**Background**

A pool-equipment brand wants a cordless robotic pool cleaner, built under contract and sold under its own name. Owners of private pools are tired of floating cables and of lifting heavy cleaners out of the water. The robot is dropped in, cleans by itself, and is lifted out and emptied by one person.

**Goals**

- Clean floor, steps and walls up to the waterline, and ledges under 250 mm of water.
- Travel at 10 m/min or more.
- Filter at least 13 m³/h, hold back particles of 100 µm, and store at least 3 litres of debris, emptied from above.
- Run for 4.5 hours in its longest cycle, at a mean draw of 54 W.
- Let a dealer change worn running gear and the battery without opening sealed electronics.

**Constraints**

- Volume: 60,000 a year.
- Size: at most 480 × 460 × 300 mm. Dry mass: at most 12.5 kg.
- The carrying handle takes 250 N, the robot lifted while full of water.
- Sealing: IP68 at 3 m depth.
- Environment: chlorinated or salt pool water at 5 to 35 °C, and sun on the poolside.
- It uses the brand's present charger for 25.2 V lithium-ion packs, which ends its charge at 29.4 V and gives 3.3 A.
- It carries the brand's mineral cartridge, 23 mm in diameter and 66 mm long, with a knob that adds 8 mm.
- With the lid open, a 12 mm test finger must not reach the pump's moving parts.
- The battery must pass IEC 62133-2 and UN 38.3.
- Factory cost: at most US$240 with battery, without charger.

---

**Staying on a wall**

The wall sets the weight and the pump. Under water nothing but the pump can press the robot on, so it must weigh almost nothing there. Hollows are vented and flood, and six foam floats leave an estimated 1.5 N.

The outlet faces up from the lid, so on a wall its jet pushes the robot against the tiles. At 15 m³/h through a 3,200 mm² grille the water leaves at 1.3 m/s, and the thrust is 4.17 kg/s × 1.3 m/s = 5.4 N. Suction under the sole adds an estimated 2 N. The friction needed is 1.5 / 7.4 = 0.2.

**Tracks rather than four wheels**

The sole hangs 14 mm above the floor. On bare wheels 322 mm apart, a step's edge would catch it between the axles. Tracks carry the robot over the edge. Each is a moulded TPU loop, 40 mm wide, with inner teeth that engage both wheels.

A tensioner would add wet moving pieces, so the loop is moulded 0.73% short. At a modulus of 40 MPa each run pulls with 40 × 140 mm² × 0.0073 = 41 N. The peak drive pull is 4.5 N m / 57 mm = 79 N; it takes about 40 N off the slack run, which stays taut by 1 N. TPU relaxes, so the pull that lasts must be measured and the loop shortened to suit.

**One motor a side for track and brushes**

Separate brush motors would need more seals, drivers and leads. The cost limit speaks against them. Instead, a 12-tooth pinion drives a 68-tooth ring inside the large wheel, and a second pinion in that ring turns the front brush. The rear brush is geared to the rear wheel.

The worst case is turning on a dry deck. With friction of 0.7, each track slips at 108 N × 0.7 / 2 = 38 N, or 2.2 N m at the wheel. The front fins press with an estimated 7.5 N a side; at friction 0.5 this adds 0.14 N m × 5.67 = 0.8 N m. The rear fins touch the floor too. They turn at 1.46 times the wheel's speed and add at most 7.5 N × 0.5 × 45 mm × 1.46 = 0.25 N m. The sum of 3.2 N m is slightly over the wheel's continuous rating of 3 and below its peak of 4.5, which will do for a short turn. The 36 mm planetary motor gives 0.9 × 5.67 = 5.1 N m before losses.

At 200 rpm it turns the wheel at 35 rpm, and the track runs at 0.22 m/s. The front brush turns at 200 rpm, so its tips scrub faster than the robot travels.

Wheels are acetal, pinions PBT-GF30, and shafts 316 stainless steel in water-lubricated acetal bushes.

**Pump in front, basket in the middle**

A pump above the basket gives the shortest duct. But the basket is emptied from above, so pump, motor and a flexing lead would have to swing up with the lid. The pump therefore stands under the front cowl, and a duct in the lid leads back to the grille.

The 70 mm impeller has a blade lead of 33 mm. At 50 turns a second and 3,650 mm² of open annulus it sweeps 21.7 m³/h; I count on 15 after slip and blockage. Against an estimated 5.5 kPa it needs 0.135 N m with its seals. The motor is rated at 0.145, a thin margin; if tests use it up, the blades need less lead.

The basket is 280 × 126 mm in plan. Pleated 70 µm cloth fills four sides and the top. Water enters from below through a silicone flap, which keeps debris in when the pump stops.

**Steering water along ledges**

A second pump for sideways thrust would cost another motor and seals. A turning shroud round the impeller sends part of the flow to either side jet. The jets lie 118 to 130 mm above the floor, submerged on a 250 mm ledge. A servo turns the shroud through 56:38 teeth, so its 2 N m become 2.9 N m before losses. I estimate a need of 1 N m, slightly over the continuous rating of 0.9, so the servo makes short moves only.

**Energy from the given charger**

A final voltage of 29.4 V means seven cells in series. One string of 5 Ah cells gives 126 Wh, or 2.3 hours at 54 W. Two give 252 Wh and 4.67 hours. With 4.8 Ah cells of the same size they would give 242 Wh and 4.48 hours, a minute too few. A third string would add 0.48 kg of cells. I take two.

The 14 cells stand behind the basket in a welded PC-ABS V0 case, with a relief valve and a protection board.

**Keeping 3 m of water out**

One PBT-GF30 box holds the track motors, pump motor, servo and main board. Water at 3 m presses its cover shut with about 29 kPa × 0.026 m² = 750 N. Eighteen screws squeeze a 3 mm EPDM gasket by a fifth. Each track motor's shaft has one double-lip seal; pump and diverter spindle have two each.

Outside, a loose D-bore coupling joins motor and pinion shaft. The side frame then comes off with its gears, and the box stays shut.

**Lifting by the front**

The handle is PP-GF30, two shells welded into a bow, on four 3.5 mm screws. The pull lies 84 mm ahead of the handle's rear ends, the screws 13 and 34 mm ahead. Each front screw then takes about 270 N. Over the 7 mm of full thread behind its point this is 270 / (π × 3.5 × 7) = 3.5 MPa in the plastic.

**Processes at 60,000 a year**

This volume pays for injection moulds for nearly every plastic piece. They ask for walls of about 3 mm, 1° of draft and cored bosses. The body's main shells are ASA for the sun. The tracks and side floats fit both sides, which saves tools. Brush sleeves are soft TPE, the gasket, drain flaps and foam floats are pressed, straps and trim weights are stamped, shafts are turned, and couplings are sintered.

**Bought parts and leads**

Motors, servo, 608 bearings, seals, glands, cells, connectors and screws are bought. Leads from battery, charging socket, panel and front sensor run clear of the basket and enter the box through four glands. Each parts at a sealed connector outside it. Inside, the track motors' leads have loops, so the cover lifts by 140 mm while they are plugged in.

**Assembly and service**

The motor unit is closed first and leak-tested. It goes into the chassis, followed by brushes, side frames, wheels, tracks and covers. Band, cowl, handle and panel go on as one group, then battery, basket and lid.

To change a track, one pries off the side cover and the wheel flanges. With the basket out, the battery comes out from above after two cover screws, four of its own and its lead's connector.

**Check against the brief**

- Volume: met by moulding: at about a minute a shot, 60,000 shots take 1,000 hours.
- Size: met, about 436 × 417 × 270 mm over brushes, covers and grille, within 480 × 460 × 300.
- Mass: met, 11 kg of the 12.5 allowed.
- Handle, 250 N: screw threads met, at 3.5 MPa where PP-GF30 bears 25 or more in shear; the bow, and the cowl and band that pass the load on, are to be tested.
- Floor, steps and walls: to be tested. With a side jet open the top jet falls to 3.4 N, and the wall needs a friction of 0.3. Slimy tiles may not give that; then more foam must lower the weight.
- Ledges at 250 mm: to be tested, as half the flow still leaves by the grille, above the surface. The tracks' upper runs also stand before the jets, which may have to move.
- Speed: met, 13 m/min against 10.
- Flow: 15 m³/h worked out, to be tested.
- Filter: the 70 µm cloth meets it; leakage past the basket's plain plastic seat is to be tested.
- Debris: met, about 4 litres for the 3 asked.
- Run time: not shown: 14 × 3.6 V × 5 Ah = 252 Wh, or 4.67 hours, which leaves ten minutes for ageing and for the charging diode, which keeps the pack below 29.4 V. Pump and tracks at full load draw about 118 W, so in the long cycle the controller rests or slows them until the mean is 54 W. At 13 m³/h the pump takes about 53 W × (13 / 15)³ = 35 W; whether 19 W drive the tracks at 10 m/min is to be worked out. Cold water or one season may use these ten minutes up, so the run time is to be tested at 5 °C and with aged cells; a shortfall calls for cells of more capacity or a third string.
- Service: met for the battery. To be tested for the running gear. Square faces on the side covers' barbs would have no release, so these faces slope by 31°. To bend a barb's 40 mm arm back by 0.75 mm takes 3 × 2,200 MPa × 17.6 mm⁴ × 0.75 mm / (40 mm)³ = 1.4 N and strains it by 0.2%. At friction 0.3 the barb lets go at 1.4 N × (1.67 + 0.3) / (1 - 0.3 × 1.67) = 5.5 N, and a cover's four at 22 N, so prying frees them unbroken. The side float pulls at them with about 3 N when its side is up. The angle is to be tested, as the covers must also stay on in use. The wheel flanges' barbs are square, but a thin blade in the slots beside their arms bends these in; this is to be tested too.
- IP68: to be tested.
- Pool water and sun: to be tested. Acetal dislikes high chlorine doses; wheels and bushes may need another plastic. The latch spring is of 316 stainless steel, like the shafts, as 304 may pit in salt pools.
- Charger: met, 7 × 4.2 V = 29.4 V; its 3.3 A put 1.65 A into each cell, below the usual 2.5.
- Cartridge: met, in a well of the battery cover, 66 mm deep and 23.4 mm wide at its foot, with the knob above it.
- Test finger: met for the impeller; guard gaps stay under 9 mm. Missed for the slow gears of the shroud and the servo: both stay within reach when the basket is out, and the servo's lies open from above. A guard must close them off. But the charging lead passes 1.4 mm from the servo's gear, and the manifold's legs stand 2.5 mm from the shroud's, which leaves no room for a wall. New places for the lead and its gland, and the guard's shape and fixing, have to be worked out; what it takes from the pump's flow is to be tested.
- Battery standards: to be tested.
- Cost: not costed; the parts must be priced against US$240 before release. Shared motors, one pump and two-sided parts serve it.

The model doesn't have the guard over the shroud's and servo's gears yet.

design.py (build123d, millimetres) builds the pieces and their assembly, and ends with product, the parts list, where each made piece names the folder of its shop programs. Its other words: bodies: what moves as one, the first standing still; joins: how the copies of a body hold; joints: a tree, each at 0 in the pose drawn; after: joints that move first; holds_by: the pair that keeps a setting, or hand, or load; stops: copies that meet at the end of a range; couples: gears, screws, belts and cables; rolls: how it runs on the floor; springs: their two ends; cables: drawn only; order: each copy with the way it comes from, and how far; show: about six seconds of the product at work; comes_out: pulls right out; along: threaded on before the wire is fixed; limbs: a latch, tab or flap that bends as part of its piece; yearly: how many are made in a year; spec: the ratings, loads, sizes and flows of such a product; drives: what moves each axis. Part 1 of 4:

FILE: design.py
"""Cordless tracked pool cleaner. The front (handle, large wheels) is -x, the left side is -y."""
import math
from functools import cache
from itertools import accumulate

from build123d import *


ADD, CUT, KEEP = Mode.ADD, Mode.SUBTRACT, Mode.INTERSECT
WALL, CHASSIS_WALL = 3, 3.5
DRAFT, PIN_DRAFT, SHUT_OFF = 1, 0.5, 4  # walls; pins and ribs; edges along which the halves of a mould shut on each other
GAP, SEATED = 0.3, 0.05  # between shells; between faces that shut on each other
CORNER_R, ROOT_R = 1.2, 0.6  # inside the mouldings: between walls; at the roots of ribs and lips

# Thread-forming screws: pilot hole, clearance hole, boss, head
SMALL = dict(d=2.9, length=9.5, pilot=2.3, clear=3.2, boss=6.5, head=5.5)
MEDIUM = dict(d=3.5, length=13, pilot=2.8, clear=3.9, boss=8, head=6.6)
LARGE = dict(d=4.2, length=13, pilot=3.3, clear=4.6, boss=9.5, head=8)
PIN_D, PIN_L, HINGE_PIN_D, HINGE_PIN_L = 3, 16, 4, 24  # pins, knurled at one end

# Tracks
TOOTH_PITCH, DRIVE_GROOVES, REAR_GROOVES, TRACK_TEETH, LUGS = 10.57, 35, 18, 88, 46  # the pitch holds in the middle of the band, which keeps its length as it bends
TRACK_IN, TRACK_W, TRACK_T, LUG_H = 164, 40, 3.5, 7
DRIVE_R, REAR_R = (n * TOOTH_PITCH / math.tau - TRACK_T / 2 for n in (DRIVE_GROOVES, REAR_GROOVES))
TRACK_TOOTH_W, WHEEL_Y, WHEEL_W, FLANGE_T = 16, 164.2, 28.6, 3
LIP_IN, LIP_H, LIP_LAND = 5.9, 6, 2.8  # the flanges' lip: how far inside the wheel's radius, how deep, and where its lead-in ends
DRIVE_ARMS, REAR_ARMS, ARM_L, ARM_SLIT, ARM_WINDOW = 8, 5, 13, 1.5, 1.2  # the snap arms in that lip
BARB_L, BARB_H, BARB_Z = 5, 0.6, -1.95
# The track is moulded short, and drawn so far into each wheel. Stretched on by 0.73%, at 40 MPa it pulls with 41 N a run, so the slack run stays taut at the peak pull of 79 N
TRACK_SHORT = 1.7
WHEELBASE = 322.5
FRONT_AXLE = (-161, DRIVE_R + TRACK_T + LUG_H)
REAR_AXLE = (FRONT_AXLE[0] + WHEELBASE, REAR_R + TRACK_T + LUG_H)

# Gearing
MODULE, GEAR_W, BACKLASH, SHIFT = 1.5, 8, 0.25, 0.4
PINION_Z, RING_Z, REAR_PINION_Z, REAR_RING_Z, DIVERTER_Z, SERVO_GEAR_Z = 12, 68, 24, 32, 56, 38
PINION_W, PINION_GATE, GATE_SUNK = GEAR_W - 0.5, (5.5, 0), 0.5
DRIVE_ANGLE, BRUSH_ANGLE, SERVO_ANGLE = -20, 224.5, 77
SHAFT_D, SHAFT_FLAT, SHAFT_L, FLAT_L, SHAFT_CHAMFER, PINION_SHAFT_L = 8, 7, 52, 8, 0.7, 24
END_THREAD, END_DRILL, HUB_END_T = (3, 9), (2.5, 12), 2.5  # the rear wheel's screw: diameter and depth of its thread and of its tap drill, and the wall that it clamps


def polar(centre, radius, angle):
    return centre[0] + radius * math.cos(math.radians(angle)), centre[1] + radius * math.sin(math.radians(angle))


DRIVE_AXIS = polar(FRONT_AXLE, MODULE * (RING_Z - PINION_Z) / 2, DRIVE_ANGLE)
FRONT_BRUSH = polar(FRONT_AXLE, MODULE * (RING_Z - PINION_Z) / 2, BRUSH_ANGLE)
REAR_BRUSH = polar(REAR_AXLE, MODULE * (REAR_RING_Z - REAR_PINION_Z) / 2, 90)
FRONT_BRUSH_R, REAR_BRUSH_R, BRUSH_ROOM = 38, 45, 3
BRUSH_BITE = 0.4  # the soft fins reach so far past the tracks, and bend on the floor

# The body's lines: half outlines from the nose to the tail, point by point in step with each other
SOLE_Z = 14
SOLE = [(x, y, SOLE_Z) for x, y in [(-200, 0), (-199, 52), (-196, 92), (-192, 116), (-186, 133), (-176, 145), (-158, 151), (-128, 152), (-83, 152), (-10, 152), (65, 152), (116, 151), (142, 146), (158, 133), (167, 107), (170, 60), (171, 0)]]
WAIST = [(-223, 0, 105), (-221, 54, 105), (-217, 97, 106), (-211, 125, 109), (-202, 143, 118), (-188, 152, 129), (-166, 155, 135), (-133, 155, 134), (-85, 155, 126), (-10, 154, 108), (65, 154, 92), (118, 153, 85), (147, 149, 86), (164, 137, 87), (174, 110, 87), (178, 61, 86), (179, 0, 85)]
CREASE = [(-225, 0, 113), (-223, 55, 113), (-219, 100, 115), (-214, 133, 119), (-206, 156, 126), (-192, 172, 136), (-169, 182, 144), (-135, 187, 145), (-85, 190, 141), (-10, 190, 132), (65, 188, 124), (120, 183, 117), (153, 173, 113), (173, 154, 110), (183, 120, 108), (188, 65, 107), (189, 0, 106)]
SEAM_PLANE, EAVE_PLANE, SHOULDER_PLANE, RIM_PLANE, TRAY_PLANE = (177.5, 0.048), (187, 0.066), (234.5, 0.145), (250.5, 0.155), (243, 0.1)  # height at x = 0, rise
KNEE_PLAN = [(-215, 0), (-213, 54), (-209, 98), (-204, 128), (-196, 151), (-183, 168), (-162, 178), (-131, 182), (-84, 183), (-10, 182), (65, 178), (117, 172), (149, 162), (168, 144), (179, 113), (185, 62), (186, 0)]
SEAM_PLAN = [(-209, 0), (-207, 53), (-203, 97), (-199, 126), (-191, 148), (-179, 164), (-159, 173), (-130, 177), (-84, 178), (-10, 177), (65, 173), (115, 167), (145, 157), (163, 140), (174, 110), (180, 60), (182, 0)]
SHOULDER_PLAN = [(-179, 0), (-178, 48), (-175, 87), (-171, 112), (-165, 130), (-155, 143), (-140, 150), (-117, 154), (-80, 156), (-15, 156), (50, 151), (95, 142), (121, 133), (137, 118), (146, 92), (150, 50), (151, 0)]
RIM_PLAN = [(-150, 0), (-149, 40), (-147, 70), (-144, 90), (-140, 104), (-133, 114), (-122, 120), (-104, 123), (-75, 123), (-20, 120), (34, 114), (69, 106), (87, 97), (98, 85), (104, 66), (107, 36), (107, 0)]
TRAY_PLAN = [(-148, 0), (-147, 40), (-145, 69), (-142, 89), (-138, 103), (-132, 113), (-121, 119), (-104, 122), (-75, 122), (-20, 119), (32, 112), (63, 104), (78, 95), (87, 83), (91, 64), (93, 35), (93, 0)]
KNEE_DROP, EAVE_OUT, FLUTE_DEPTH, SKIRT_T, LEDGE_W = 8, (1.5, 3.5), 3.5, 2.2, 24
LID_SPLIT, LID_SPLIT_LEAN = (-79, 174), 7.5  # where cowl and lid meet
FLUTE_PITCH = (5, 15)  # at the nose, at the tail
STATIONS = [0, *accumulate(math.dist(a, b) for a, b in zip(CREASE, CREASE[1:]))]

# Handle: front edge, rear edge, depth of the rear skirt, depth of the lower shell
HANDLE_FRONT = [(-182, 0, 248), (-180, 45, 245.5), (-174, 85, 238.5), (-166, 115, 230), (-154, 137, 223.5), (-137, 150, 220), (-113, 154, 221), (-82, 156, 225.2)]
HANDLE_REAR = [(-156, 0, 256), (-153, 42, 253.5), (-146, 75, 248), (-137, 98, 242.5), (-127, 113, 239), (-116, 121, 237), (-102, 124, 236.5), (-83, 124, 238)]
HANDLE_SKIRT = [10, 10, 10.5, 12, 15, 17, 15.9, 14.7]
HANDLE_BELLY = [15, 15, 14.5, 13.5, 12.5, 11, 10, 9]
HANDLE_VENTS = [(-167, 51)]
HANDLE_BOSSES, HANDLE_SEAT_Z, HANDLE_SLOT = [(-98, 137), (-119, 135)], 210, 1  # its sockets are so much longer across the robot, for the scatter of its span
HANDLE_RIBS, HANDLE_RIB_T = [(0, 90, -17, 18), (1, 108, -23, 23), (1, 5.4, 0, 21), (1, 178, 0, 33)], 1.8  # through which boss, at what angle, from where to where

# Cowl, panel and band
PANEL_FOOT, PANEL_SLOPE, STEP_FOOT, STEP_SLOPE = (-208, 155), 30, (-150, 188.5), 47
RECESS_HALF, RECESS_FLARE, RECESS_TAPER = 85, 0.8, 0.15
SILL_Z, SILL_HALF, SILL_END = 151, 86, -197
DECK_Z, DECK_X, DECK_HALF, DECK_TAB_HALF, DECK_DRAFT = 229, (-124, -74), 112, 107.1, 5
WINDOW_L, WINDOW_HALF, WINDOW_T, WINDOW_UP, BUTTON_W = 60, (82, 73), 2.5, 4, 22
SOCKET_UP, SOCKET_D, SOCKET_FLATS, SOCKET_BODY_D = 26, 12, 10.6, 16
STEP_SEAM_Y, DECK_DIMPLE = 35, (-103, 0)
LIGHT_Z, LIGHT_T, LIGHT_EDGES = SILL_Z - WALL, 4.4, [-79, -59, -43, -29, -17, -5.5, 5.5, 17, 29, 43, 59, 79]
DISPLAY_SIZE, DISPLAY_BOARD, DISPLAY_BOARD_Z, DISPLAY_GLAND = (46, 132, 22), (38, 124), -10, (-8, 14)
DISPLAY_SCREWS, SWITCH_H = [(12, 57), (12, 20)], 4.3
COWL_BOSSES = [(-185, 125), (-152, 160), (-102, 164)]
BAND_SCREWS, NOSE_SCREW = [(-58, 165, 150), (100, 157, 130)], (-174, 146, 131)

# Lid
HINGE, HINGE_Y, LUG_T, LUG_R, LID_OPENS = (179, 185), 45, 4.4, 3.2, 90
KNUCKLE_W, KNUCKLE_R, CHEEK_W, LEAF_PITCH, HINGE_STOP, POCKET_X = 4.2, 4.5, 3.7, 4.7, 1, (161.5, 163.7)
CURTAIN_X, BULKHEAD_X = (158.2, 160.3), (-84.6, -82.4)
TONGUE_Z, TONGUE_HALF, HINGE_NOTCH_HALF, SKIRT_END = 170, (58, 68), (64, 126), 112
CROWN, CROWN_R, INSERT_T, INSERT_FRONT = (256, 0.1), 900, 2.5, -115
GRILLE_X, GRILLE_HALF, GRILLE_SLOTS, GRILLE_BAR = (60, 141), (32, 51), 10, 3.4
INSERT_NOTCH = (-60, 119.5)
INSERT_VENT, LINER_VENT, BAY_VENT = (80, 67), (101, 110), (135, 60)  # they let the air out as it sinks
LATCH_X, LATCH_HALF, LATCH_LIFTS, HOOK_X, HOOK_Y = -82, 63, 12, -90, 54
LATCH_PIVOT, LATCH_LUG_Y, LATCH_SPRING, SPRING_Z = (-83, 241), 30, (-58, 0), (228, 244.5)
HOOK_RAMP = 4.2  # the lead-in runs on under the hook's foot, which comes down on an arc from behind its pocket
INSERT_BOSSES, GRILLE_Z, GRILLE_EAR = [(-58, 78), (48, 70)], 236, (84, 47)
LINER_Z, LINER_X, LINER_HALF, LINER_RIM_Z = 210, (-35.5, 108), 146, 191
LINER_SCREWS, LINER_SEAT_Z = [(-20, 131), (90, 128)], 223
DUCT = [(-68, 50), (40, 55), (72, 57.5), (146, 58)]
PORT_X, PORT_HALF, PORT_Z = (-66.5, -40), 43, 201
PORT_BARS, PORT_PITCH = 8, 9.6

# Floats: with every hollow flooded they leave 1.5 N of weight in water. The top jet presses with 5.4 N (3.4 N beside a side jet) and the sole's suction
# with 2 N or more, so that the tracks hold on a wall from a friction of 0.2 (0.3)
FLOAT_X, FLOAT_Y, FLOAT_PEGS = (-31, 104), (63, 121), (-5, 72)
SIDE_FLOAT_X, SIDE_FLOAT_Y = (-101, 130), (175.5, 199.5)
NOSE_FLOAT, NOSE_FLOAT_Z, NOSE_FLOAT_PEG = [(-213, 30), (-207, 110), (-168, 110), (-168, 34), (-179, 26)], (110, 139), (-203, 45)
TAIL_FLOAT_X, TAIL_FLOAT_HALF, TAIL_FLOAT_Z, TAIL_FLOAT_PEG = (162.3, 180.5), 64, (112, TONGUE_Z - 2.5 - WALL), (173, 20)

# Chassis, side frames and covers
DRUM_IN, DRUM_END, JET_X, JET_Z = 130, -162, (-131, -97), (118, 130)
SENSOR_AT, SENSOR_LEAN, SENSOR_SIZE = (-218.2, 83), 14, (22, 36, 6)
COVER_RIM_Y, COVER_PEAK, COVER_CREASES, COVER_FALL = 198, (77, 46, 208.5), (7, -17), 0.04
COVER_BEVEL, BEVEL_FOOT, DRUM_SEAM = 20, (203.5, 0.009), 185  # the bevel's angle; where it starts at x = 0, and its rise; the seam's angle round the axle
FRAME_Y, FRAME_SCREWS = (159, 163), [(-140, 102), (-92, 28), (-38, 76), (56, 28), (98, 58)]
SUPPORT_H, SUPPORT_PITCH, SUPPORT_D = 38, 22, 46
INLET_X, INLET_HALF, SPIGOT_H, DRAIN = (-8, 18), 102, 8, (56, 84)
PICKUP_UP, PICKUP_LEAD = 2, (86, 5)  # up the nose; z and y of its lead
WEIGHT_AT, WEIGHT_SIZE, WEIGHT_PITCH = (-184, 65, 95), (16, 84, 2), 70
CABLE_WAY = (149, 120)  # y and z of the battery's lead
STUB_D, STUB_END, NOSE_D, PLUG_H = 24, 190, 10.5, 4.5
BUSH_D, BUSH_L, BEARING_BOSS_END, COLLAR_D, FRAME_PILOT_D = 12, 7.5, 138.2, 58, 19.5
COVER_POSTS, COVER_HOOKS = [(-80, 66), (14, 50), (116, 36)], [(-62, 1), (74, 1), (-62, -1), (86, -1)]

# Brushes: fins and their twist over the length
CORE_Y, FRONT_FINS, REAR_FINS = (12, 125), (10, 80), (8, 70)
CORE_D, JOURNAL_D, KEY_W, SLEEVE_BORE = 40, 10, 6, 39

# Motor unit
BOX_X, BOX_HALF, BOX_Z, BOX_WALL, FLANGE_W = (-142.5, -52), 129.5, (33.5, 92), 4, 15
BOX_FEET, BOX_FOOT_Z, GASKET = [(-128, 80), (-66, 110)], 20.5, (2.6, 5.4, 3)
MOTOR_D, MOTOR_LENGTHS, MOTOR_PCD, MOTOR_FACE_Y, MOTOR_SHAFT_L = 36, (33, 50, 10), 28, 114.5, 32
BRACKET_T, BRACKET_PILOT_D, BRACKET_SCREW, BRACKET_FOOT_Z, SADDLE_Y = 4.5, 16, (14, 125.4), 43, 36
COUPLING_D, COUPLING_L, COUPLING_PLAY = 14, 16, (0.35, 0.05)  # on the motor's shaft, on the driven one
SEAL_D, SEAL_W, SEAL_BOSS_Y = 22, 7, 138.7  # seat of a 608 bearing and of an 8 x 22 x 7 seal
PUMP, PUMP_MOTOR_D, PUMP_MOTOR_Z, PUMP_EAR = (-100, 0), 50, (76, 113), 33
SERVO = polar(PUMP, MODULE * (DIVERTER_Z + SERVO_GEAR_Z) / 2, SERVO_ANGLE)
SERVO_Z, SERVO_HOLES, SERVO_BEARING_Z = 62, [(x, y) for x in (-5, 5) for y in (-35, 14.5)], 101
SERVO_CASE, SERVO_HOLE_D = ((-10, 10), (-30.4, 10)), 4.2
MAIN_BOARD_AT, MAIN_BOARD, MAIN_BOARD_SCREWS, BOARD_T = (-97, -84, 75.5), (82, 84), [(36, 37), (-36, 37)], 1.6
SOCKETS = {"charger": (-64.5, -62), "battery": (-64.5, -78), "pickup": (-71, -92), "display": (-71, -104), "left motor": (-88, -62), "right motor": (-82, -72), "servo": (-94, -88), "pump": (-86, -114)}  # under the main board
DESICCANT_AT = (-84, -99)
GLANDS, GLAND_D, GLAND_H, GLAND_THREAD, NUT_T = [(-107, 117), (-86, 117), (-64.5, 117), (-64.5, 96)], 12, 21, 7, 2.8
CONNECTOR_D, CONNECTOR_L, PICKUP_PLUG_D, PICKUP_PLUG_L = 15, 46, 10, 36
# The pump moves 15 m3/h against 5.5 kPa at 3000 rpm; no way from it to the grille is under 1900 mm2. With its two seals it takes 0.135 N m
IMPELLER_D, IMPELLER_Z, BLADES, BLADE_SWEEP, BLADE_LEAD = 70, (134, 152), 4, 70, 33
BLADE_Z = IMPELLER_Z[0] + 8.5
BLADE_T = [0.7, 1.5, 2, 2.2, 2.1, 1.7, 0.8]  # from the trailing edge to the leading one
GUARD_VANES, GUARD_R = 24, (28.5, 38.5)
SHROUD_D, SHROUD_Z, SHROUD_WINDOW, DIVERTER_TURNS, WALL_TURN = 72, (132, 189), 62, 90, 35
WINDOW_LAND_X = 21.5  # here the edges of the shroud's window end in lands of 1.2
MANIFOLD_Z, MANIFOLD_KNEE, MANIFOLD_END = (150, 190), 98, 151.2
MANIFOLD_LEGS = [(-135, 37), (-58, 29)]

# Battery: 7S2P of 21700 cells
CELL_D, CELL_L, CELL_PITCH, STRAP_T, PAPER_T = 21.3, 70.5, 22.4, 0.3, 0.25
BATTERY_AT, BATTERY_SIZE, BATTERY_EARS, EAR_Z, RELIEF_Z = (136, 0, 102), (51, 204, 78), [(-15, 108), (15, 108)], 5, 48
CELLS_Y, CELLS_Z, PACK_BOARD_Y, PACK_BOARD, BATTERY_GLAND_Z = -14, 2.5, 73.4, (44, 72), CABLE_WAY[1] - BATTERY_AT[2]
PACK_BOARD_Z = BATTERY_SIZE[2] - 2.7 - PACK_BOARD[1] / 2
TAP_X, TAP_Z, POWER_PAD = (-14.2, -17, -19.8), (11, 65), (-8.5, 3)  # where the cells' leads meet the board
THERMISTOR_AT, THERMISTOR_PAD_Z, CELL_STOP_X = (2.5, CELL_PITCH / 2), 67, 12
BAY_PLAN, BAY_TOP, BAY_SCREW = [(109.5, 157), (128, 154), (148, 139), (156, 110), (157.5, 0)], 193.5, (119, 145.6)
CHAMBER, CARTRIDGE_D, CARTRIDGE_L = (128, -119), 23, 66  # for the mineral insert

# Basket
BASKET_X, BASKET_HALF, BASKET_Z, POST_W = (-27, 99), 140, (27, 183), 22
BASKET_TOP_Z, TOP_INSET, PANEL_T, PANEL_INSET, PLEAT = 200, (10, 16), 7, 2.4, 6
BASKET_LIFTS, CATCH_Z, CATCH_BENDS = 300, 50, 5
BASKET_CLEAR, DOOR_FOLDS = 560, 271.2  # lifted clear of the open lid, the basket lets its door swing freely, and fold back against the posts
BAIL_PIVOT, BAIL_HALF, BAIL_L, HEEL_L = (-23, 192.5), 15.5, 124, 12
LINER_RIB_Y, TOP_BAR_Y = 45, 72
DOOR_HINGE, DOOR_LUG_Y, DOOR_T, SILL_TOP, CHIMNEY_Z = (103.2, 27), 82, 2.5, 42, 60
FLAP_T, FLAP_SQUEEZED, FLAP_HOLE, CLAMP_T = 1.5, 1.25, 5.5, 2.3


# ---- Sketches and features that the pieces share

def both(spots):
    """Each place, and its twin on the other side."""
    return [(x, side * y, *rest) for x, y, *rest in spots for side in (1, -1)]


def height(plane, x):
    return plane[0] + plane[1] * x


def oblong(x, y, r=0, grow=0):
    with BuildSketch() as outline:
        with Locations(((x[0] + x[1]) / 2, (y[0] + y[1]) / 2)):
            size = abs(x[1] - x[0]) + 2 * grow, abs(y[1] - y[0]) + 2 * grow
            RectangleRounded(*size, r + grow) if r and r + grow > 0 else Rectangle(*size)
    return outline.sketch


def shape(points, r=0):
    area = sum(a[0] * b[1] - a[1] * b[0] for a, b in zip(points, [*points[1:], points[0]]))
    with BuildSketch() as outline:
        Polygon(*(points if area > 0 else points[::-1]), align=None)
        if r:
            fillet(outline.vertices(), r)
    return outline.sketch


def symmetric(half):
    return [*half, *[(x, -y) for x, y in half[::-1] if y]]


def disc(at, d):
    with BuildSketch() as outline:
        with Locations(at):
            Circle(d / 2)
    return outline.sketch


def slots(spots, d, longer):
    """Holes of that diameter, drawn out along y."""
    with BuildSketch() as outline:
        with Locations(*spots):
            SlotCenterToCenter(longer, d, rotation=90)
    return outline.sketch


def flatted(play=0):
    """The section of an 8 mm shaft at its flat."""
    with BuildSketch() as outline:
        Circle((SHAFT_D + play) / 2)
        with Locations((SHAFT_FLAT + play / 2, 0)):
            Rectangle(SHAFT_D, SHAFT_D, mode=CUT)
    return outline.sketch


def pad(outlines, z0, z1, mode=ADD, draft=DRAFT, on=Plane.XY):
    """Extrudes outlines from z0 to z1; the draft narrows them toward z1."""
    faces = [face for outline in (outlines if isinstance(outlines, list) else [outlines]) for face in outline.faces()]
    faces = [on.offset(z0) * (face if face.normal_at().Z * (z1 - z0) > 0 else -face) for face in faces]
    return extrude(faces, amount=abs(z1 - z0), taper=draft, mode=mode)


def peg(spots, z0, z1, d, mode=ADD, draft=DRAFT, on=Plane.XY):
    """Round bosses or cored holes, d across at z0; the draft narrows them toward z1."""
    far = d / 2 - abs(z1 - z0) * math.tan(math.radians(draft))
    with Locations(*[on.location * Location((x, y, (z0 + z1) / 2), (180 * (z1 < z0), 0, 17)) for x, y in spots]):
        return Cone(d / 2, far, abs(z1 - z0), mode=mode) if draft else Cylinder(d / 2, abs(z1 - z0), mode=mode)


def screw_boss(spots, root, tip, screw, on=Plane.XY, floor=None):
    """Bosses from root to tip, cored from the tip to floor for a thread-forming screw."""
    peg(spots, tip, root, screw["boss"], draft=-PIN_DRAFT, on=on)
    peg(spots, tip, root if floor is None else floor, screw["pilot"], CUT, PIN_DRAFT, on)


def screw_well(spots, mouth, seat, screw, on=Plane.XY, through=WALL):
    """Hollow bosses that sink a screw's head to seat; the screw leaves through a floor beyond it."""
    way = math.copysign(1, seat - mouth)
    peg(spots, seat + way * through, mouth, screw["head"] + 5.5, draft=-DRAFT, on=on)
    peg(spots, seat, mouth - way, screw["head"] + 1, CUT, -DRAFT, on)
    peg(spots, seat - way, seat + way * (through + 0.01), screw["clear"], CUT, 0, on)


def turned(profile, mode=ADD, at=(0, 0)):
    """Revolves a profile of (radius, height) about an upright axis."""
    return revolve(Pos(*at) * (Plane.XZ * shape(profile)), Axis((*at, 0), (0, 0, 1)), mode=mode)


def across(profile, y0, y1, mode=ADD, draft=0):
    """Extrudes a side view, as (x, z) points or an outline, from y0 to y1."""
    return pad(shape(profile) if isinstance(profile, list) else profile, -y0, -y1, mode, draft, Plane.XZ)


def lug(profile, axis, y0, y1):
    """An ear from y0 to y1: a knuckle round the axis, and the side view that joins it to its piece."""
    across(disc(axis, 2 * LUG_R) + shape(profile), y0, y1)


def pin_hole(axis, d):
    across(disc(axis, d), -100, 100, CUT)


def sides(y0, y1):
    return (y0, y1), (-y1, -y0)


def fork(y):
    """The two cheeks, on each side, of a fork round the lug at y."""
    return *sides(y + LUG_T / 2 + 0.4, y + LUG_T / 2 + 4), *sides(y - LUG_T / 2 - 4, y - LUG_T / 2 - 0.4)


def edges_at(piece, z):
    return piece.edges().filter_by(Plane.XY).filter_by_position(Axis.Z, z - 0.01, z + 0.01)


def inside_corners(piece, z):
    """The edges at that height where a wall or a rib meets a floor."""
    return edges_at(piece, z).filter_by(lambda edge: edge.is_interior)


def gear_outline(teeth, shift=0, tip=1, root=1.25, backlash=BACKLASH / 2):
    """Involute teeth of 20 degrees, one of them on +x. With a negative backlash: the room inside a ring gear."""
    pitch = MODULE * teeth / 2
    base, outer, inner = pitch * math.cos(math.radians(20)), pitch + MODULE * (tip + shift), pitch - MODULE * (root - shift)
    involute = lambda r: math.tan(a := math.acos(min(base / r, 1))) - a
    thick = MODULE * (math.pi / 2 + 2 * shift * math.tan(math.radians(20))) - backlash
    half = lambda r: math.degrees(thick / 2 / pitch + involute(pitch) - involute(r))
    radii = inner, (max(inner, base) + outer) / 2, outer
    with BuildSketch() as outline:
        with BuildLine():
            for k in range(teeth):
                rise, fall = ([polar((0, 0), r, 360 * k / teeth + way * half(r)) for r in radii] for way in (-1, 1))
                ThreePointArc(*rise)
                Line(rise[-1], fall[-1])
                ThreePointArc(*fall[::-1])
                Line(fall[0], polar((0, 0), inner, 360 * (k + 1) / teeth - half(inner)))
        make_face()
    return outline.sketch


# ---- The skin: ruled faces between the body's lines

def rail(points, side=1):
    """One half of a line round the body, square to the centre plane at both ends."""
    return Edge.make_spline([(x, side * y, z) for x, y, z in points], [(0, side, 0), (0, -side, 0)], parameters=STATIONS, scale=False)


def level(plan, plane, lift=0):
    return [(x, y, height(plane, x) + lift) for x, y, *_ in plan]


def inset(points, by, lift=0):
    """The line drawn inward in plan, by one amount or by one for each point."""
    line, moved = rail(points), []
    for k, (x, y, z) in enumerate(points):
        way = Vector(line.geom_adaptor().DN(STATIONS[k], 1))
        inward = Vector(way.Y, -way.X).normalized() * (by[k] if isinstance(by, list) else by)
        moved.append((x + inward.X, y and y + inward.Y, z + lift))
    return moved


def lining(lines, by, floor):
    """The lines that lie one wall inside a row of them; the row ends in a flat face whose inward normal is floor."""
    curves, rows = [rail(line).geom_adaptor() for line in lines], []
    for k in range(1, len(lines)):
        row = []
        for j, station in enumerate(STATIONS):
            here, way = Vector(lines[k][j]), Vector(curves[k].DN(station, 1))
            turn = -math.copysign(1, Vector(floor).Z)
            before = way.cross(here - Vector(lines[k - 1][j])).normalized() * turn
            after = way.cross(Vector(lines[k + 1][j]) - here).normalized() * turn if k + 1 < len(lines) else Vector(floor).normalized()
            point = here + (before + after) * (by / (1 + before.dot(after)))
            row.append((point.X, lines[k][j][1] and point.Y, point.Z))
        rows.append(row)
    return rows


def sewn(faces):
    solid = Solid(Shell(faces)).fix()
    return solid if solid.volume > 0 else Solid(solid.wrapped.Reversed())


def skin(lines, ring=False):
    """The solid through a row of lines: closed on itself as a ring, or by flat faces in the first and the last."""
    rails = [[rail(line, side) for side in (1, -1)] for line in lines]
    faces = [Face.make_surface_from_curves(p, q) for a, b in zip(rails, rails[1:] + rails[:ring]) for p, q in zip(a, b)]
    return sewn(faces if ring else faces + [Face(Wire(end)) for end in (rails[0], rails[-1])])


SEAM, KNEE = level(SEAM_PLAN, SEAM_PLANE), level(KNEE_PLAN, SEAM_PLANE, -KNEE_DROP)
EAVE = level(inset(SEAM, [-EAVE_OUT[0] - (EAVE_OUT[1] - EAVE_OUT[0]) * s / STATIONS[-1] for s in STATIONS]), EAVE_PLANE)
SHOULDER, RIM, TRAY = level(SHOULDER_PLAN, SHOULDER_PLANE), level(RIM_PLAN, RIM_PLANE), level(TRAY_PLAN, TRAY_PLANE)
SKIRT = [level(inset(EAVE, FLUTE_DEPTH + 0.25), SEAM_PLANE), inset(EAVE, FLUTE_DEPTH, -1), EAVE]


def flat(line, z):
    return [(x, y, z) for x, y, _ in line]


@cache
def hood(by, lid):
    """The solid of the lid (or the cowl) that lies so far inside its outer face; from the eave down it runs on to z = 150."""
    lines = [EAVE, SHOULDER, RIM, TRAY] if lid else [EAVE, SHOULDER]
    top = lining(lines, by, ((TRAY_PLANE if lid else SHOULDER_PLANE)[1], 0, -1))
    if by < WALL:
        return skin([flat(inset(EAVE, by * 1.3), 150), inset(EAVE, by * 1.3), *top])
    back = FLUTE_DEPTH + SKIRT_T + by - WALL
    room = skin([flat(inset(EAVE, back - 0.6), 150), inset(EAVE, back + 0.3, 4.5), *top])
    if not lid:
        return room
    *_, shoulder, _, rim = room.edges().filter_by(lambda edge: abs(edge.center().Y) > 1).group_by(Axis.Z, tol_digits=1)
    return room.fillet(WALL / 2, [*shoulder, *rim])


@cache
def tub(by):
    """The solid of the chassis so far inside its outer face, up to z = 200."""
    waist, sole = lining([inset(CREASE, 0.5, -2.3), WAIST, SOLE], by, (0, 0, 1))
    rim = inset(CREASE, GAP + by * 1.1, -0.6 if by > WALL - 0.5 else -1.3)
    return skin([sole, waist, rim, flat(rim, 200)])


@cache
def waistband(by):
    """The solid that the band goes round, so far inside its outer face."""
    return skin([flat(inset(CREASE, by), 90), inset(CREASE, by), inset(KNEE, by, -by / 4), level(inset(SEAM, by * 0.6), SEAM_PLANE, -by)])


def flute_stations(x0, x1, least_y):
    """Where the flutes stand along the eave: their pitch grows from nose to tail."""
    eave, s, found = rail(EAVE).geom_adaptor(), 0, []
    while s < STATIONS[-1]:
        point = Vector(eave.Value(s))
        if x0 < point.X < x1 and point.Y > least_y:
            found.append(s)
        s += FLUTE_PITCH[0] + (FLUTE_PITCH[1] - FLUTE_PITCH[0]) * max(point.X + 130, 0) / 300
    return found


def flutes(stations):
    """Gussets under the eave."""
    ribs = []
    for side in (1, -1):
        eave = rail(EAVE, side).geom_adaptor()
        for s in stations:
            top, way = Vector(eave.Value(s)), Vector(eave.DN(s, 1)).normalized()
            inward = Vector(way.Y, -way.X).normalized() * side
            foot = Vector(top.X, top.Y, height(SEAM_PLANE, top.X) + 0.5)
            ends = [(top + Vector(0, 0, 0.1), 0.4, 1.2), (foot, FLUTE_DEPTH - 0.9, 0.7)]
            ribs.append(Solid.make_loft([Wire.make_polygon([at + inward * a + way * b for a, b in ((out, -w), (out, w), (FLUTE_DEPTH + 1, w), (FLUTE_DEPTH + 1, -w))]) for at, out, w in ends], True))
    return ribs


def ridge(on_face, spots, side):
    """A fine ridge on a face whose points on_face gives; each spot is a place (u, v), and another just further along the ridge."""
    sections = []
    for (u, v), (u_on, v_on) in spots:
        here = on_face(u, v)
        along = (on_face(u_on, v_on) - here).normalized()
        out = along.cross(on_face(u + 1, v) - here).normalized() * side
        beside = out.cross(along)
        sections.append(Wire.make_polygon([here + out * 0.3, here - out * 0.5 + beside * 1.8, here - out * 0.5 - beside * 1.8]))
    return Solid.make_loft(sections)


def pinstripes(stations, lower, upper, sweep, reach=lambda s: 0.94):
    """Fine ridges from one of the body's lines toward the next; sweep and reach give how far forward and how far up each one runs, from where it starts."""
    ridges = []
    for side in (1, -1):
        low, high = rail(lower, side).geom_adaptor(), rail(upper, side).geom_adaptor()
        on_skin = lambda s, v: Vector(low.Value(s)) * (1 - v) + Vector(high.Value(s)) * v
        for s in stations:
            spots = [[(s - sweep(s) * v ** 1.2, v) for v in (up, up + 0.01)] for up in (0.06, 0.03 + reach(s) / 2, reach(s))]
            ridges.append(ridge(on_skin, spots, side))
    return ridges


def split_x(z):
    """Where cowl and lid meet at that height."""
    return LID_SPLIT[0] - (z - LID_SPLIT[1]) * math.tan(math.radians(LID_SPLIT_LEAN))


def behind_split(gap):
    """Side view of what lies behind the cowl and the handle."""
    return shape([(split_x(150) - gap, 150), (200, 150), (200, 280), (split_x(280) - gap, 280)])


def sloping(foot, angle):
    """A plane through (x, z) that rises to the rear; its x runs up the slope."""
    a = math.radians(angle)
    return Plane((foot[0], 0, foot[1]), (math.cos(a), 0, math.sin(a)), (-math.sin(a), 0, math.cos(a)))


PANEL_PLANE, STEP_PLANE = sloping(PANEL_FOOT, PANEL_SLOPE), sloping(STEP_FOOT, STEP_SLOPE)
WINDOW_PLANE = Plane(PANEL_PLANE.location * Pos(WINDOW_UP + WINDOW_L / 2, 0, 0))


def plane_of(plane, lift=0):
    return sloping((0, plane[0] + lift), math.degrees(math.atan(plane[1])))


def wide(half):
    return -half, half


def wide_pair(pitch):
    return [(x, 0) for x in wide(pitch / 2)]


def ahead(x=0):
    """A plane seen from ahead: its x is the height, its z runs forward."""
    return Plane((x, 0, 0), (0, 0, 1), (-1, 0, 0))


STEP_SOCKET = Plane(STEP_PLANE.location * Pos(SOCKET_UP, 0, 0))
SENSOR_PLANE = sloping(SENSOR_AT, 90 + SENSOR_LEAN)


# ---- Chassis and band

def arch(centre, r, by):
    """Side view of a recess that is open to the floor."""
    x, z, r = *centre, r + by
    with BuildSketch() as outline:
        with BuildLine():
            ThreePointArc(polar(centre, r, 3), (x, z + r), polar(centre, r, 177))
            Polyline(polar(centre, r, 177), (x - r - 1.5, -10), (x + r + 1.5, -10), polar(centre, r, 3))
        make_face()
    return outline.sketch


def recesses(by):
    """The arches over the brushes and the wheel drums, grown by so much."""
    with BuildPart() as room:
        across(arch(FRONT_BRUSH, FRONT_BRUSH_R + BRUSH_ROOM, by), -200, 200)
        across(arch(REAR_BRUSH, REAR_BRUSH_R + BRUSH_ROOM, by), -200, 200)
        for side in (1, -1):
            with BuildPart(mode=Mode.PRIVATE) as drum:
                across(arch(FRONT_AXLE, DRIVE_R + 1, by), side * 100, side * 200)
                pad(oblong((-260, DRUM_END + 2.2 + by), (side * (DRUM_IN - 3 - by), side * 220)), -10, 140, KEEP)
            add(drum.part)
    return room.part


def chassis_room(by):
    return tub(by) - recesses(by)


SUPPORT_SCREWS = [[(x + way * SUPPORT_PITCH / 2, 0, z + SUPPORT_H + WALL) for way in (1, -1)] for x, z in (FRONT_BRUSH, REAR_BRUSH)]
WEIGHT_SCREWS = both([(WEIGHT_AT[0], WEIGHT_AT[1] + way * WEIGHT_PITCH / 2) for way in (1, -1)])
BATTERY_SCREWS = both([(BATTERY_AT[0] + x, y) for x, y in BATTERY_EARS])


def inlet(grow):
    return oblong(INLET_X, wide(INLET_HALF), 4, grow)


def make_chassis():
    floor, rest = SOLE_Z + CHASSIS_WALL, BASKET_Z[0] - DOOR_T
    with BuildPart() as fittings:
        for x, y, seat in BAND_SCREWS:
            screw_boss(both([(x, y)]), 84, seat - WALL, LARGE)
        screw_boss(WEIGHT_SCREWS, 70, WEIGHT_AT[2], MEDIUM)
        screw_boss(BATTERY_SCREWS, 60, BATTERY_AT[2] + EAR_Z, MEDIUM)
        for side in (1, -1):  # guides and rests of the basket; the tall guides are slotted for the battery's lead
            pad([oblong((x - 1.8, x + 1.8), (side * (BASKET_HALF + 0.6), side * 172)) for x in (BASKET_X[0] + 10, BASKET_X[1] - 22)], floor - 1, CABLE_WAY[1] + 5, draft=PIN_DRAFT)
            pad([oblong((x - 1.2, x + 1.2), (side * (BASKET_HALF - 16), side * 160)) for x in (BASKET_X[0] + 18, BASKET_X[1] - 10)], floor - 1, rest)
            pad([oblong((x, x + 2.6), (side * (BASKET_HALF - 16), side * 160)) for x in (BASKET_X[0] - 3, BASKET_X[1] + 0.4)], floor - 1, 62, draft=PIN_DRAFT)
        peg(both([NOSE_FLOAT_PEG]), NOSE_FLOAT_Z[1] - 6, 70, 4.4, draft=-PIN_DRAFT)
        pad([oblong((x - 7, x + 4), (y - 1.4, y + 1.4)) for x, y in both([NOSE_FLOAT_PEG])], 70, NOSE_FLOAT_Z[0], draft=PIN_DRAFT)
        pad([oblong((-170, 140), (y - 1.1, y + 1.1)) for y in (*wide(22), *wide(58))], floor - 1, rest - 1)
        pad(oblong(BASKET_X, (CABLE_WAY[0] - 2.9, CABLE_WAY[0] + 2.9)), CABLE_WAY[1] + 6, CABLE_WAY[1] - 3, CUT)
        add(chassis_room(WALL / 2), mode=KEEP)
    with BuildPart() as room:  # rounded where the sole and the arches meet the walls
        add(chassis_room(CHASSIS_WALL))
        fillet([edge for edge in room.edges() if edge.bounding_box().min.Z < 100 and not edge.is_interior], CHASSIS_WALL / 2)
    with BuildPart() as chassis:
        add(skin([SOLE, WAIST, inset(CREASE, 0.5, -2.3), inset(CREASE, GAP, -SEATED), inset(CREASE, 12, -SEATED), flat(inset(CREASE, 12), 170)]))
        add(recesses(0), mode=CUT)
        pad(oblong(wide(SENSOR_SIZE[0] / 2 - 3), wide(SENSOR_SIZE[1] / 2), 4), -2.5, 0, draft=0, on=SENSOR_PLANE)
        for side in (1, -1):
            peg(FRAME_SCREWS, side * FRAME_Y[0], side * 151, LARGE["boss"], draft=-DRAFT, on=Plane.XZ)
        add(room.part, mode=CUT)
        add(fittings.part)
        pad(inlet(0.9), rest, floor - 1, draft=-DRAFT)  # the basket's seat, and the spigot that enters its door
        pad(inlet(-0.2), rest, rest + SPIGOT_H - 2, draft=PIN_DRAFT)
        pad(inlet(-0.26), rest + SPIGOT_H - 2, rest + SPIGOT_H, draft=22)
        pad(inlet(-2.1), SOLE_Z - 1, rest + SPIGOT_H + 1, CUT, PIN_DRAFT)
        peg(both([polar(DRAIN, 12, 60 * k) for k in range(6)]), floor + 1, SOLE_Z - 1, 9, CUT)
        peg(both([DRAIN]), floor + 1, SOLE_Z - 1, 5, CUT, 0)
        peg(both(BOX_FEET), BOX_FOOT_Z - 0.5, BOX_FOOT_Z + 2.5, MEDIUM["head"] + 5.3)  # cups that locate the motor unit
        screw_well(both(BOX_FEET), SOLE_Z + 0.5, BOX_FOOT_Z - WALL, MEDIUM)
        peg(both(BOX_FEET), BOX_FOOT_Z, BOX_FOOT_Z + 2.5, MEDIUM["boss"] + 0.15, CUT, -8)
        screw_well(both([NOSE_SCREW[:2]]), NOSE_SCREW[2] - 5, NOSE_SCREW[2], LARGE)
        peg(both([NOSE_SCREW[:2]]), NOSE_SCREW[2] - 4, 118, LARGE["head"] + 1.15, CUT, -DRAFT)
        for screws, mouth in zip(SUPPORT_SCREWS, (81, 93)):
            screw_well([s[:2] for s in screws], mouth, screws[0][2], MEDIUM)
            peg([s[:2] for s in screws], mouth - 0.5, mouth + 6, MEDIUM["head"] + 1.3, CUT, -DRAFT)
        for side in (1, -1):
            peg(FRAME_SCREWS, side * (FRAME_Y[0] + 1), side * 148, LARGE["pilot"], CUT, PIN_DRAFT, Plane.XZ)
            peg([DRIVE_AXIS], side * 158, side * 147, FRAME_PILOT_D + 0.35, CUT, on=Plane.XZ)
            pad(oblong(JET_X, JET_Z, 2), side * 162, side * 148, CUT, on=Plane.XZ)
        peg([PICKUP_LEAD], 225, 210, PICKUP_PLUG_D + 0.8, CUT, on=ahead())
    return chassis.part


def sill(by):
    """Front view of the notch under the panel, grown by so much."""
    return shape(symmetric([(SILL_Z - by, SILL_HALF + by / 2), (SILL_Z + 30, SILL_HALF + by * 1.3 + 30 * RECESS_FLARE)]))


def light_teeth(play):
    return [oblong((LIGHT_Z - LIGHT_T - play, LIGHT_Z - 0.2 + play), (a + 1 - play, b - 1 + play)) for a, b in zip(LIGHT_EDGES, LIGHT_EDGES[1:])]


def ledge_seat(x):
    """Height of a pad under the band's ledge that a screw bears on."""
    return height(SEAM_PLANE, x) - WALL - 0.8


def hinge_notch(by):
    """Rear view of the pocket that the lid's tongue swings in, sunk by so much."""
    return shape(symmetric([(TONGUE_Z - 2.5 - by, HINGE_NOTCH_HALF[0] + by / 4), (HINGE[1] + 3 - by, HINGE_NOTCH_HALF[1] + by / 4)]))


# Each hinge: two knuckles of the band between three cheeks of the lid, whose tails stop under a pad on the knuckles
KNUCKLES, CHEEKS = ([y + k * LEAF_PITCH for y in wide(HINGE_Y) for k in steps] for steps in ((-1, 1), (-2, 0, 2)))
HINGE_SPANS = sides(HINGE_Y - HINGE_PIN_L / 2, HINGE_Y + HINGE_PIN_L / 2)
STOP_X = POCKET_X[0] + 1, HINGE[0] - 10
POCKET_PLANE = sloping((POCKET_X[0] + HINGE[1] * math.tan(math.radians(0.6)), 0), 90.6)
SILL_PLANE = sloping((SILL_END, SILL_Z), 90 - SHUT_OFF)


def stop_window(span, front, by=0):
    """The window under a hinge's pad, which widens downward to the rear and to both sides; its top is raised by so much."""
    top, foot = HINGE[1] + HINGE_STOP, TONGUE_Z - 10
    with BuildPart() as window:
        for z, x in zip((top + by, foot), front):
            more = (top - z) * math.tan(math.radians(SHUT_OFF))
            with BuildSketch(Plane.XY.offset(z)):
                add(oblong((x, STOP_X[1] + more), (span[0] - more, span[1] + more)))
        loft(ruled=True)
    return window.part


def leaves(places, width, z0, z1):
    """Rear view of thin plates, so wide at z0, that thicken toward z1."""
    more = abs(z1 - z0) * math.tan(math.radians(PIN_DRAFT))
    return [shape([(z0, y - width / 2), (z0, y + width / 2), (z1, y + width / 2 + more), (z1, y - width / 2 - more)]) for y in places]

def make_band():
    ledge, (x, z) = level(inset(SEAM, LEDGE_W), SEAM_PLANE), HINGE
    heel = STOP_X[1] + (z + HINGE_STOP - TONGUE_Z + 4) * math.tan(math.radians(SHUT_OFF))
    with BuildPart() as fittings:
        pad(sill(WALL), -SILL_END - 5, 230, draft=0, on=ahead())
        split(bisect_by=SILL_PLANE)
        pad(hinge_notch(WALL), 0, -40, draft=0, on=POCKET_PLANE)
        screw_boss(both([NOSE_SCREW[:2]]), 175, NOSE_SCREW[2] + WALL, LARGE)
        add(waistband(WALL / 2), mode=KEEP)
    with BuildPart() as knuckles:
        across(disc(HINGE, 2 * KNUCKLE_R) + shape([(x, z + KNUCKLE_R), (STOP_X[1], z + KNUCKLE_R), (STOP_X[1], z + HINGE_STOP), (heel, TONGUE_Z - 4), (x + KNUCKLE_R + 0.2, TONGUE_Z - 4), (x + KNUCKLE_R, z)]), -60, 60)
        pad(leaves(KNUCKLES, KNUCKLE_W, z + KNUCKLE_R + 1, TONGUE_Z - 5), -160, -190, KEEP, 0, ahead())
        pad(leaves(KNUCKLES, KNUCKLE_W - 0.5, TONGUE_Z - 5.5, z + HINGE_STOP + 1), -STOP_X[0], -heel - 0.5, draft=0, on=ahead())
        pad([oblong((POCKET_X[0] + 0.2, STOP_X[1]), span) for span in HINGE_SPANS], z + HINGE_STOP, z + KNUCKLE_R + 0.4, draft=0)
        pad([oblong((POCKET_X[0] + 0.3, POCKET_X[1] - 0.1), span, 0, -0.05) for span in HINGE_SPANS], z - 1, z + HINGE_STOP + 1, draft=0)
    with BuildPart() as band:
        add(skin([CREASE, KNEE, SEAM, ledge, level(inset(SEAM, LEDGE_W + 0.1), SEAM_PLANE, -WALL), level(inset(SEAM, 1.8), SEAM_PLANE, -WALL), inset(KNEE, WALL, -WALL / 4), inset(CREASE, WALL)], ring=True))
        add(fittings.part)
        pad(sill(0), 160, 240, CUT, 0, ahead())
        pad(light_teeth(0.2), 210, 230, CUT, 0, ahead())
        pad(oblong((SILL_END - 2.4, SILL_END - 0.2), wide(SILL_HALF + 1)), SILL_Z - 1, SILL_Z + 5)  # closes the gap under the panel
        pad(hinge_notch(0), POCKET_X[0] - POCKET_X[1], -40, CUT, 0, POCKET_PLANE)
        fillet([edge for edge in band.edges() if edge.center().X > POCKET_X[0] - 1 and edge.bounding_box().size.Y > 30 and edge.is_interior], CORNER_R)
        add([stop_window(span, (POCKET_X[1], POCKET_X[1] - 0.3)) for span in HINGE_SPANS], mode=CUT)
        add(knuckles.part)
        peg(both([TAIL_FLOAT_PEG]), TAIL_FLOAT_Z[1] + 1, TAIL_FLOAT_Z[1] - 18, 4.6, draft=PIN_DRAFT)
        across(disc(HINGE, HINGE_PIN_D + 0.25), -60, 60, CUT)
        peg(BATTERY_SCREWS[2:], z + 1, z - 8, MEDIUM["head"] + 1.6, CUT)  # ways for the driver
        peg(both([BAY_SCREW]), ledge_seat(BAY_SCREW[0]) + 2, ledge_seat(BAY_SCREW[0]) - 4, SMALL["boss"])
        peg(both([BAY_SCREW]), ledge_seat(BAY_SCREW[0]) + 5, ledge_seat(BAY_SCREW[0]) - 4, SMALL["pilot"] + 0.1, CUT, PIN_DRAFT)
        for bx, by, seat in BAND_SCREWS:
            screw_well(both([(bx, by)]), height(SEAM_PLANE, bx) - 0.5, seat, LARGE)
        for bx, by in COWL_BOSSES:
            peg(both([(bx, by)]), ledge_seat(bx) + 2, ledge_seat(bx), 9)
            peg(both([(bx, by)]), ledge_seat(bx) - 1, ledge_seat(bx) + 6, MEDIUM["clear"], CUT, 0)
    return band.part


def make_light_guide():
    """A comb of eleven lenses, lit through the clear housing by side-looking lamps under the display board."""
    top, front = LIGHT_Z, lambda y: -218.3 + y * y / 1630
    with BuildPart() as guide:
        pad(shape(symmetric([(-213, 0), (-212, 45), (-209.5, 80), (-203, 80), (-195, 62)])), top, top - LIGHT_T + 0.2)
        pad([shape([(front(a), a + 1), (-208, a + 1), (-208, b - 1), (front(b), b - 1)]) for a, b in zip(LIGHT_EDGES, LIGHT_EDGES[1:])], top - 0.2, top - LIGHT_T + 0.2)
    return guide.part


def make_sensor_cap():
    length, width, deep = SENSOR_SIZE
    outline = lambda by: shape(symmetric([(by - length / 2, width / 2 - 4 - by), (length / 2 - by, width / 2 - by)]), 5 - by)
    with BuildPart() as cap:
        pad(outline(0), 0, deep, draft=5)
        pad(outline(2), 0, deep - 2, CUT, 5)
        pad([oblong((x - 0.9, x + 0.9), wide(9), 0.8) for x in (-3.5, 0.5, 4.5)], deep - 2.5, deep + 1, CUT, 0)
    return cap.part


def make_trim_weight():
    length, width, thick = WEIGHT_SIZE
    with BuildPart() as weight:
        pad(oblong(wide(length / 2), wide(width / 2), 4), 0, thick, draft=0)
        peg(both([(0, WEIGHT_PITCH / 2)]), 0, thick, 5, CUT, 0)
    return weight.part


def make_drain_flap():
    """An umbrella valve: the pump sucks it shut, and the water in the lifted robot pushes it open."""
    with BuildPart() as flap:
        turned([(0, -2.2), (6, -2.2), (21, -1), (21, 0), (2.35, 0), (2.35, CHASSIS_WALL), (3.1, CHASSIS_WALL), (1.4, CHASSIS_WALL + 3.5), (0, CHASSIS_WALL + 3.5)])
    return flap.part


# ---- Cowl, handle and panel

def recess(by):
    """The scoop in the cowl that holds the panel, grown by so much."""
    with BuildPart() as scoop:
        with Locations((-160, 0, 200)):
            Box(160, 330, 130)
        split(bisect_by=PANEL_PLANE.offset(-by))
        split(bisect_by=STEP_PLANE.offset(-by))
        for side in (1, -1):
            split(bisect_by=Plane((PANEL_FOOT[0], side * RECESS_HALF, PANEL_FOOT[1]), z_dir=(-RECESS_TAPER, -side, RECESS_FLARE)).offset(-by))
    return scoop.part


def deck(by):
    with BuildPart() as block:
        pad(oblong((DECK_X[0], 0), wide(DECK_HALF), 30, -by), 205, DECK_Z - by, draft=DECK_DRAFT)
    return block.part


def opening(plane, length, half):
    """Plan of an upright hole through a sloping wall that passes a body so long and wide, square to the wall."""
    reach, back = length / 2 * plane.x_dir.X, WALL * plane.x_dir.Z
    return oblong((plane.origin.X - reach - 0.4, plane.origin.X + reach + back + 0.4), wide(half + 0.4), 2)


def socket_outline(play=0):
    """The charging socket's M12 thread, with the two flats that keep it from turning."""
    return disc((0, 0), SOCKET_D + play) & oblong(wide(SOCKET_D), wide((SOCKET_FLATS + play) / 2))


POCKETS = [((HOOK_X - 10, HOOK_X + 0.6), (y - 7, y + 7)) for y in wide(HOOK_Y)]  # for the latch's hooks
POCKET_FLOOR = DECK_Z - 9


def make_cowl():
    with BuildPart() as scoop:
        add(skin([flat(inset(EAVE, FLUTE_DEPTH + 1.2), 140), inset(EAVE, FLUTE_DEPTH + 0.5, 3.5), *lining([EAVE, SHOULDER], WALL / 2, (SHOULDER_PLANE[1], 0, -1))]))
        add(deck(WALL / 2))
        add(recess(WALL), mode=KEEP)
    with BuildPart() as bosses:
        for x, y in COWL_BOSSES:
            screw_boss(both([(x, y)]), 215, height(SEAM_PLANE, x) - 1, MEDIUM)
        pad(slots(both(HANDLE_BOSSES), MEDIUM["boss"] + 5.5, HANDLE_SLOT), HANDLE_SEAT_Z, 225, draft=-DRAFT)
        add(hood(WALL / 2, False), mode=KEEP)
        split(bisect_by=plane_of(SEAM_PLANE))
    with BuildPart() as rear:
        across(behind_split(GAP), -200, 200)
        pad(oblong((-100, DECK_X[1]), wide(DECK_TAB_HALF)), DECK_Z - WALL - 1, 240, CUT, 0)
    with BuildPart() as cowl:
        add(skin([*SKIRT, SHOULDER]))
        add(deck(0))
        add([hood(WALL, False), deck(WALL)], mode=CUT)
        add(scoop.part)
        add([recess(0), rear.part], mode=CUT)
        add(bosses.part)
        pad(slots(both(HANDLE_BOSSES), MEDIUM["boss"] + 0.4, HANDLE_SLOT), HANDLE_SEAT_Z + WALL, 226, CUT, -DRAFT)
        pad(slots(both(HANDLE_BOSSES), MEDIUM["clear"], HANDLE_SLOT), HANDLE_SEAT_Z - 1, HANDLE_SEAT_Z + WALL + 1, CUT, 0)
        pad([oblong((x[0], x[1] + 2.6), y, 1.5, 2) for x, y in POCKETS], DECK_Z - 1, POCKET_FLOOR - 2)
        pad([oblong(x, y, 1.5) for x, y in POCKETS], DECK_Z + 1, POCKET_FLOOR, CUT, SHUT_OFF)
        pad([oblong((x[1] - 1, x[1] + 2.6), (y[0] + 2, y[1] - 2)) for x, y in POCKETS], DECK_Z - WALL, POCKET_FLOOR - 3, CUT, -DRAFT)  # room for the barbs, and a drain
        peg([DECK_DIMPLE], DECK_Z, DECK_Z - 1, 14, CUT, 20)
        pad([shape([(-0.5, y), (0.1, y - 0.7), (0.1, y + 0.7)]) for y in wide(STEP_SEAM_Y)], -0.5, -54, CUT, 0, Plane(STEP_PLANE.location * ahead().location))
        pad(opening(WINDOW_PLANE, DISPLAY_SIZE[0], DISPLAY_SIZE[1] / 2 + 0.4), 190, 150, CUT, PIN_DRAFT)
        pad(socket_outline(0.2), 0.5, -WALL - 0.5, CUT, 0, STEP_SOCKET)
        stations = flute_stations(-215, LID_SPLIT[0] - 4, 110)
        add(flutes(stations))
        add(pinstripes(stations, EAVE, SHOULDER, lambda s: min(max(s - 150, 0) / 8, 11), lambda s: min((s - 106) / 54, 0.94)))
    return cowl.part


def handle_line(t, drop=0):
    """A line along the handle, t of the way from its front edge to its rear edge."""
    drops = drop if isinstance(drop, list) else [drop] * len(HANDLE_FRONT)
    half = [Vector(a) * (1 - t) + Vector(b) * t - Vector(0, 0, d) for a, b, d in zip(HANDLE_FRONT, HANDLE_REAR, drops)]
    run = [0, *accumulate(math.dist(a, b) for a, b in zip(HANDLE_FRONT, HANDLE_FRONT[1:]))]
    return Edge.make_spline([Vector(p.X, -p.Y, p.Z) for p in half[:0:-1]] + half, parameters=[run[-1] - s for s in run[:0:-1]] + [run[-1] + s for s in run])


def strap(section):
    """The solid along the handle with this section of (t, drop)."""
    lines = [handle_line(*corner) for corner in section]
    faces = [Face.make_surface_from_curves(a, b) for a, b in zip(lines, lines[1:] + lines[:1])]
    return sewn(faces + [Face(Wire.make_polygon([line @ end for line in lines])) for end in (0, 1)])


def handle_stripes():
    """Fine slanting ridges over the crown at both ends of the handle, one on each of its two faces."""
    lines = [handle_line(*corner).geom_adaptor() for corner in ((0, 0), (0.5, -1.2), (1, 0))]
    middle, ridges = lines[0].LastParameter() / 2, []
    for side in (1, -1):
        for half, (a, b) in enumerate(zip(lines, lines[1:])):
            on_face = lambda s, v: Vector(a.Value(middle + side * s)) * (1 - v) + Vector(b.Value(middle + side * s)) * v
            for s in range(70, int(middle) - 16, 6):
                ridges.append(ridge(on_face, [[(s + 5 * (half + v), v) for v in (up, up + 0.01)] for up in ((0.16, 0.55, 0.95), (0.05, 0.45, 0.84))[half]], side))
    return ridges


def below(drops, by):
    return [drop + by for drop in drops]


def make_handle():
    with BuildPart() as bosses:
        screw_boss(both(HANDLE_BOSSES), 240, HANDLE_SEAT_Z + WALL, MEDIUM)
        add(strap([(0.02, 1.2), (0.5, 0.3), (0.97, 1.5), (0.97, 50), (0.02, 50)]), mode=KEEP)
    with BuildPart() as ribs:  # they tie the bosses to the skirt and to each other
        pad([Pos(HANDLE_BOSSES[k][0], side * HANDLE_BOSSES[k][1]) * Rot(0, 0, side * angle) * oblong(span, wide(HANDLE_RIB_T / 2)) for k, angle, *span in HANDLE_RIBS for side in (1, -1)], HANDLE_SEAT_Z, 250, draft=-PIN_DRAFT)
        add(strap([(0.06, 1.6), (0.5, 0.3), (0.97, 1.5), (0.97, below(HANDLE_SKIRT, -0.5)), (0.45, below(HANDLE_BELLY, -1.5)), (0.06, 2)]), mode=KEEP)
        peg(both(HANDLE_BOSSES), HANDLE_SEAT_Z, 250, MEDIUM["boss"] - 2, CUT, 0)
    with BuildPart() as handle:
        add(strap([(0, 0), (0.5, -1.2), (1, 0), (1.02, HANDLE_SKIRT), (0.9, HANDLE_SKIRT), (0.88, WALL), (0.5, WALL - 1.2), (-0.0015, 2.4)]))
        fillet(handle.edges().sort_by_distance(handle_line(0.88, WALL) @ 0.5)[0], CORNER_R)
        across(behind_split(GAP), -200, 200, CUT)
        split(bisect_by=plane_of(SHOULDER_PLANE))  # its ends stand on the cowl
        add([bosses.part, ribs.part])
        peg(both(HANDLE_VENTS), 256, 244, 3, CUT)
        add(handle_stripes())
    return handle.part


def make_handle_shell():
    with BuildPart() as shell:
        add(strap([(0, 2.45), (0.12, 2.35), (0.45, below(HANDLE_BELLY, -2.6)), (0.89, below(HANDLE_SKIRT, 0.06)), (1.02, below(HANDLE_SKIRT, 0.06)), (1, below(HANDLE_SKIRT, 2.4)), (0.4, HANDLE_BELLY), (0.02, 4)]))
        pad(shape(symmetric([(-200, 175), (-100, 85)])), 260, 200, KEEP)
    return shell.part


def button_outline(grow=0):
    return oblong(wide(BUTTON_W / 2), wide(BUTTON_W / 2), 7, grow)


def display_outline(grow=0):
    return oblong(wide(DISPLAY_SIZE[0] / 2), wide(DISPLAY_SIZE[1] / 2), 5, grow)


def make_panel_window():
    """Built on the panel's plane, x up its slope."""
    with BuildPart() as window:
        pad(shape(symmetric([(-WINDOW_L / 2, WINDOW_HALF[0]), (WINDOW_L / 2 - 1, WINDOW_HALF[1])]), 3), 0, WINDOW_T)
        chamfer(window.edges().group_by(Axis.Z)[-1], 0.7)
        pad(display_outline(-2.6) - display_outline(-3.8), 0, -1.2)  # the tongue that locates the housing for welding
        pad([oblong(wide(DISPLAY_SIZE[0] / 2 - 3.2), (y - 0.75, y + 0.75)) for y in wide(BUTTON_W / 2 + 4.6)], 0, -5, draft=PIN_DRAFT)  # ribs against the water's pressure
        pad(button_outline(0.2), WINDOW_T, 0, CUT)
    return window.part


def make_button():
    switch = DISPLAY_BOARD_Z + BOARD_T + SWITCH_H
    with BuildPart() as button:
        pad(button_outline(3.5), 0, -1.2, draft=0)
        pad(button_outline(), 0, WINDOW_T + 0.8)
        pad(button_outline(-2.4), -1.2, WINDOW_T - 1.2, CUT)
        peg([(0, 0)], WINDOW_T, switch + 0.95, 5, draft=3)  # 3 m of water push it in by 0.7 at most; a finger's 11 N give the 1.2 that close the switch
    return button.part


def make_display_housing():
    deep = DISPLAY_SIZE[2]
    with BuildPart() as housing:
        pad(display_outline(), 0, -deep)
        pad(display_outline(-2.5), 0, 2.5 - deep, CUT)
        fillet(edges_at(housing, 2.5 - deep), CORNER_R)
        screw_boss(both(DISPLAY_SCREWS), 2 - deep, DISPLAY_BOARD_Z, SMALL)
        peg(both([(-12, 57)]) + [(-12, -10)], 2 - deep, DISPLAY_BOARD_Z, 3.5)
        peg([DISPLAY_GLAND], -deep, 3 - deep, GLAND_D + 0.2, CUT, 0)
    return housing.part
